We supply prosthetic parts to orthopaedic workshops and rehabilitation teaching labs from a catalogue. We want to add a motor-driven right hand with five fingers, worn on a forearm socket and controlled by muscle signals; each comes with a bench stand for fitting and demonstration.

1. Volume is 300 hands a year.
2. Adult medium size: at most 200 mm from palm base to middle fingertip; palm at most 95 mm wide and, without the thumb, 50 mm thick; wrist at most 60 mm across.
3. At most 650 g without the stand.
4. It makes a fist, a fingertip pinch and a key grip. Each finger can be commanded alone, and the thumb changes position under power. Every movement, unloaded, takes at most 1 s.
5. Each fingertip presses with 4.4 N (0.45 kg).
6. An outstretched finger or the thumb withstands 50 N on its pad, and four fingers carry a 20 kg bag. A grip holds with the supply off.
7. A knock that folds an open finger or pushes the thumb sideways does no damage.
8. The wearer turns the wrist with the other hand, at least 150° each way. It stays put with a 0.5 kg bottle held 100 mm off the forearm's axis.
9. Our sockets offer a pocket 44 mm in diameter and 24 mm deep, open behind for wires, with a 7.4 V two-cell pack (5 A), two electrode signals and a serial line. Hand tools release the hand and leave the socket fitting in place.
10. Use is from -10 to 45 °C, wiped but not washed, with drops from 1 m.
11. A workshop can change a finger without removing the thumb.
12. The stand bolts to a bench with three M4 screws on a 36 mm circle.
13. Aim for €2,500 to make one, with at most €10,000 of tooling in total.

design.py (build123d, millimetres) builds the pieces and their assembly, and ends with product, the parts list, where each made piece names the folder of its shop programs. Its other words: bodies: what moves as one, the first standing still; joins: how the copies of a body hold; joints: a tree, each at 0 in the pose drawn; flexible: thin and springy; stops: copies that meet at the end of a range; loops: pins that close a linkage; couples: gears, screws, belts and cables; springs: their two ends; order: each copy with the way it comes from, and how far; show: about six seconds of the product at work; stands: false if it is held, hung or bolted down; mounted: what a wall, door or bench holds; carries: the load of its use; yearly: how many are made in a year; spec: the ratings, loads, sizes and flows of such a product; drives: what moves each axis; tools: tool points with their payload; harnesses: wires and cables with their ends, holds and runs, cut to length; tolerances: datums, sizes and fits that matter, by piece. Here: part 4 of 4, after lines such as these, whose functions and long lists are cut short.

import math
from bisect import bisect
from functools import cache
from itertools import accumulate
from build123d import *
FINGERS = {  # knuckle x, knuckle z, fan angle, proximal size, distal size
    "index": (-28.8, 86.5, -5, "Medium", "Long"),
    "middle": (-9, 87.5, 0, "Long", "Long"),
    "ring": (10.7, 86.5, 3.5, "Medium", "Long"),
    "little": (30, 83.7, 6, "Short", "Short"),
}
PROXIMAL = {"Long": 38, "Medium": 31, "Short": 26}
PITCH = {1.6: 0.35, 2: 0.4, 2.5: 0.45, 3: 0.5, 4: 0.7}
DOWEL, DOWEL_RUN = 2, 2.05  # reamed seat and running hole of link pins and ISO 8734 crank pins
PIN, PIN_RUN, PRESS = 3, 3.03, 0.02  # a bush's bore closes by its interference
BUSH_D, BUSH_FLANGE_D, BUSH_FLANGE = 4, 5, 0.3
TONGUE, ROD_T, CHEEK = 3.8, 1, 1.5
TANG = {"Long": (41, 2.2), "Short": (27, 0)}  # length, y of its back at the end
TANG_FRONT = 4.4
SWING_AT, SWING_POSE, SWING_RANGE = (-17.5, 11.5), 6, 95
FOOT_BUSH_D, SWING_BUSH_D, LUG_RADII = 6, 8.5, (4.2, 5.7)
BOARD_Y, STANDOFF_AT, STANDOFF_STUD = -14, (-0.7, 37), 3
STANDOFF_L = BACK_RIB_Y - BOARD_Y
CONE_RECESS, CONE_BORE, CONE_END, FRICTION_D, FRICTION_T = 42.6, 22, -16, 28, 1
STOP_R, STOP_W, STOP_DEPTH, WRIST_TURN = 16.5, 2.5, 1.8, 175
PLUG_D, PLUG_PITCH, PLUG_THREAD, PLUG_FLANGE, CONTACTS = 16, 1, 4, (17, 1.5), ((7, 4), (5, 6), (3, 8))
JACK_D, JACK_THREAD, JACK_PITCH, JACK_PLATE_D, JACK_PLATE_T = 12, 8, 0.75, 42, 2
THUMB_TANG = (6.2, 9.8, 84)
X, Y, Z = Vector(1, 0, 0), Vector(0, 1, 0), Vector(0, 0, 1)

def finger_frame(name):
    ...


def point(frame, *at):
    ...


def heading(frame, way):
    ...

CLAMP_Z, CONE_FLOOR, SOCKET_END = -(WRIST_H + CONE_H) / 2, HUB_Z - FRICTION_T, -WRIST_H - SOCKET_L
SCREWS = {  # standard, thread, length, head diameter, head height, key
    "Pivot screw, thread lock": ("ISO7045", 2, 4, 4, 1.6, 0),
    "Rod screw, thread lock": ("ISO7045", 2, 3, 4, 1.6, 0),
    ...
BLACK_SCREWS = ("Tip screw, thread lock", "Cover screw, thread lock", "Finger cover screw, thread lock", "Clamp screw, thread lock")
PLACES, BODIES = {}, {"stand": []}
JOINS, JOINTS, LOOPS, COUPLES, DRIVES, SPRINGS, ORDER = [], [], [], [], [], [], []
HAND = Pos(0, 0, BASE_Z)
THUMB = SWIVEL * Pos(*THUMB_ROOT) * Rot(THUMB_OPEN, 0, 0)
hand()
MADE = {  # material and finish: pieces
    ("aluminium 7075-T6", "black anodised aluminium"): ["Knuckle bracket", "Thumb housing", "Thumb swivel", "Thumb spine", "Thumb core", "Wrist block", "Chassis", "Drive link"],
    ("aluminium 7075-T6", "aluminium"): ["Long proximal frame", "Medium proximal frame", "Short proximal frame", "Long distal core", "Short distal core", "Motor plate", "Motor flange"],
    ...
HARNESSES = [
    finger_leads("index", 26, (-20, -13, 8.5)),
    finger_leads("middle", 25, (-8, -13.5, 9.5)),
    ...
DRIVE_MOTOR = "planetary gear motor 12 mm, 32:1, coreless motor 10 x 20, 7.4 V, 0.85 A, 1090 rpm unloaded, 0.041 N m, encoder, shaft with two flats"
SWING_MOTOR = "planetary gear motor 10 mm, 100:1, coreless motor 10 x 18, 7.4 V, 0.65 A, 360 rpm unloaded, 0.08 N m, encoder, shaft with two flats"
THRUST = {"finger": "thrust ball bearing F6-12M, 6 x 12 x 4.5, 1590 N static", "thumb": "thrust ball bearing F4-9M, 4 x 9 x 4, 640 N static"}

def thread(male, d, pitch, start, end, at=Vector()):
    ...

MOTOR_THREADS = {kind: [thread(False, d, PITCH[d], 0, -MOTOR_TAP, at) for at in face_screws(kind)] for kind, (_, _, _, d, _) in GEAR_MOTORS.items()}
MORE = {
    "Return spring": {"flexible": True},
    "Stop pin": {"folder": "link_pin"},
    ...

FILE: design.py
PRESS_SEATS = {  # diameter, z, tolerance
    "Link pin": (DOWEL + PRESS, 0, "js6"), "Joint bush": (BUSH_D + PRESS, -CHEEK / 2, "js6"), "Foot bush": (FOOT_BUSH_D + PRESS, -1, "js6"), "Swing bush": (SWING_BUSH_D + PRESS, -1, "js6"),
    "Wrist bush": (CONE_BORE + 1.5 * PRESS, CLAMP_Z, "js6"), "Wrist cone": (CONE_BORE, CLAMP_Z, "H6"),
}


def grip(swing, bend, *knuckles):
    return {"thumb swing": swing, "thumb bend": bend, **{f"{name} knuckle": angle for name, angle in zip(FINGERS, knuckles)}, **{f"{name} relief": 0 for name in FINGERS}}


product = {
    "name": "Five-finger myoelectric robot hand",
    "yearly": 300,
    "pieces": {
        **{name: {"folder": name.lower().replace(" ", "_"), "material": material, "finish": finish, **MORE.get(name, {})}
           for (material, finish), names in MADE.items() for name in names},
        **{name: {"bought": f"{standard} {'' if standard == 'TAPPING' else 'M'}{d}x{length}", "finish": "blackened stainless steel" if name in BLACK_SCREWS else "stainless steel"}
           for name, (standard, d, length, *_) in SCREWS.items()},
        "Crank pin": {"bought": "hardened dowel pin 2 m6 x 10, steel, ISO 8734", "material": "hardened steel, 60 HRC", "finish": "ground steel", "grams": 0.25},
        "Drive motor": {"bought": DRIVE_MOTOR, "material": "steel", "finish": "steel", "grams": 15, "threads": MOTOR_THREADS["drive"]},
        "Drive motor shaft": {"bought": DRIVE_MOTOR, "material": "steel", "finish": "steel", "grams": 0.3},
        "Swing motor": {"bought": SWING_MOTOR, "material": "steel", "finish": "steel", "grams": 14, "threads": MOTOR_THREADS["swing"]},
        "Swing motor shaft": {"bought": SWING_MOTOR, "material": "steel", "finish": "steel", "grams": 0.3},
        "Thrust bearing": {"bought": THRUST["finger"], "material": "bearing steel", "finish": "steel", "grams": 1.4},
        "Thrust bearing washer": {"bought": THRUST["finger"], "material": "bearing steel", "finish": "steel", "grams": 0.7},
        "Thumb thrust bearing": {"bought": THRUST["thumb"], "material": "bearing steel", "finish": "steel", "grams": 0.8},
        "Thumb thrust bearing washer": {"bought": THRUST["thumb"], "material": "bearing steel", "finish": "steel", "grams": 0.4},
        "Disc spring": {"bought": "disc spring DIN 2093, 8 x 3.2 x 0.5, 0.7 free, 325 N", "material": "stainless spring steel", "finish": "stainless steel", "grams": 0.165, "flexible": True},
        "Wave washer": {"bought": "wave spring washer for bearing 6000, 25.6 x 21.4 x 0.3, 40 N", "material": "spring steel", "finish": "bright steel", "grams": 0.365, "flexible": True},
        "Shim ring": {"bought": "shim ring 20 x 28 x 0.5, steel, DIN 988", "material": "steel", "finish": "steel", "grams": 1.2},
        "Circlip": {"bought": "shaft circlip DIN 471 20 x 1.2, groove 19 x 1.3", "material": "spring steel", "finish": "blackened spring steel", "grams": 1.3, "flexible": True},
        "Standoff": {"bought": "hexagon standoff M2 x 10, male-female, 4 across flats, brass", "material": "brass", "finish": "brass", "grams": 1.1,
                     "threads": [thread(True, 2, PITCH[2], 0, -STANDOFF_STUD), thread(False, 2, PITCH[2], STANDOFF_L, STANDOFF_L / 2)]},
        "Antenna": {"bought": "flexible 2.4 GHz antenna 14 x 5, self-adhesive, with 0.81 coax and U.FL plug", "material": "polyimide", "finish": "black plastic", "grams": 0.1},
        "Board washer": {"bought": "NYLON M2"},
        "Wrist plug": {"bought": "rotary coaxial wrist connector plug, 6 contacts, 6 A, M16 x 1", "material": "brass and PBT", "finish": "gold", "grams": 5,
                       "threads": [thread(True, PLUG_D, PLUG_PITCH, 0, PLUG_THREAD)]},
        "Wrist socket": {"bought": "rotary coaxial wrist connector socket, 6 sprung contacts, 6 A, M8 x 0.75", "material": "brass and PBT", "finish": "black plastic", "grams": 3,
                         "threads": [thread(True, JACK_THREAD, JACK_PITCH, 0, -JACK_PLATE_T - 1)]},
    },
    "tolerances": {name: {"features": [{"at": [d / 2, 0, z], "size": size}]} for name, (d, z, size) in PRESS_SEATS.items()},
    "bodies": BODIES,
    "joins": JOINS,
    "joints": JOINTS,
    "loops": LOOPS,
    "couples": COUPLES,
    "springs": SPRINGS,
    "drives": DRIVES,
    "stops": [{"joint": "wrist", "at": end, "between": ["Stop pin-1", "Wrist cone-1"]} for end in (-WRIST_TURN, WRIST_TURN)]
    + [{"joint": "thumb swing", "at": end, "between": ["Thumb swivel-1", "Wrist block-1"]} for end in (0, SWING_RANGE)],
    "harnesses": HARNESSES,
    "order": ORDER,
    "tools": [{"on": "Long finger pad-1", "at": point(HAND * finger_frame("index"), 0, 8, PROXIMAL["Medium"] + 46), "payload_kg": 0.45}],
    "carries": [{"on": [BODIES[f"{name} proximal"][0] for name in FINGERS], "newtons": 200, "way": -Y}],  # a 20 kg bag's handle lies across the four fingers, and pulls them open
    "show": [
        {"move": grip(62, 9, 35, 35, 60, 60), "seconds": 1},  # pinch
        {"move": grip(85, -13, 0, 0, 0, 0), "seconds": 0.8},
        {"move": {"wrist": 150}, "seconds": 1},
        {"move": grip(0, 0, 80, 80, 80, 80), "seconds": 1},  # fist
        {"move": grip(0, 22, 60, 80, 80, 80), "seconds": 0.8},  # key grip
        {"move": {**grip(0, 0, 0, 0, 0, 0), "wrist": 0}, "seconds": 1.4},
    ],
    "stands": False,
    "mounted": ["Display post-1"],  # in use the wearer's socket takes the post's place and holds the adaptor
    "spec": {"grams": 545, "volts": 7.4, "use": "hand-held, worn", "celsius": [-10, 45], "drop_mm": 1000,
             "loads": [{"on": "Long distal core-2", "newtons": 50, "way": -Y, "at": point(HAND * finger_frame("middle"), 0, TANG_FRONT, PROXIMAL["Long"] + TANG["Long"][0] - 1)},
                       {"on": "Thumb core-1", "newtons": 50, "way": heading(THUMB, -Y), "at": point(THUMB, 0, THUMB_TANG[1], THUMB_TANG[2] - 1)}]},
}
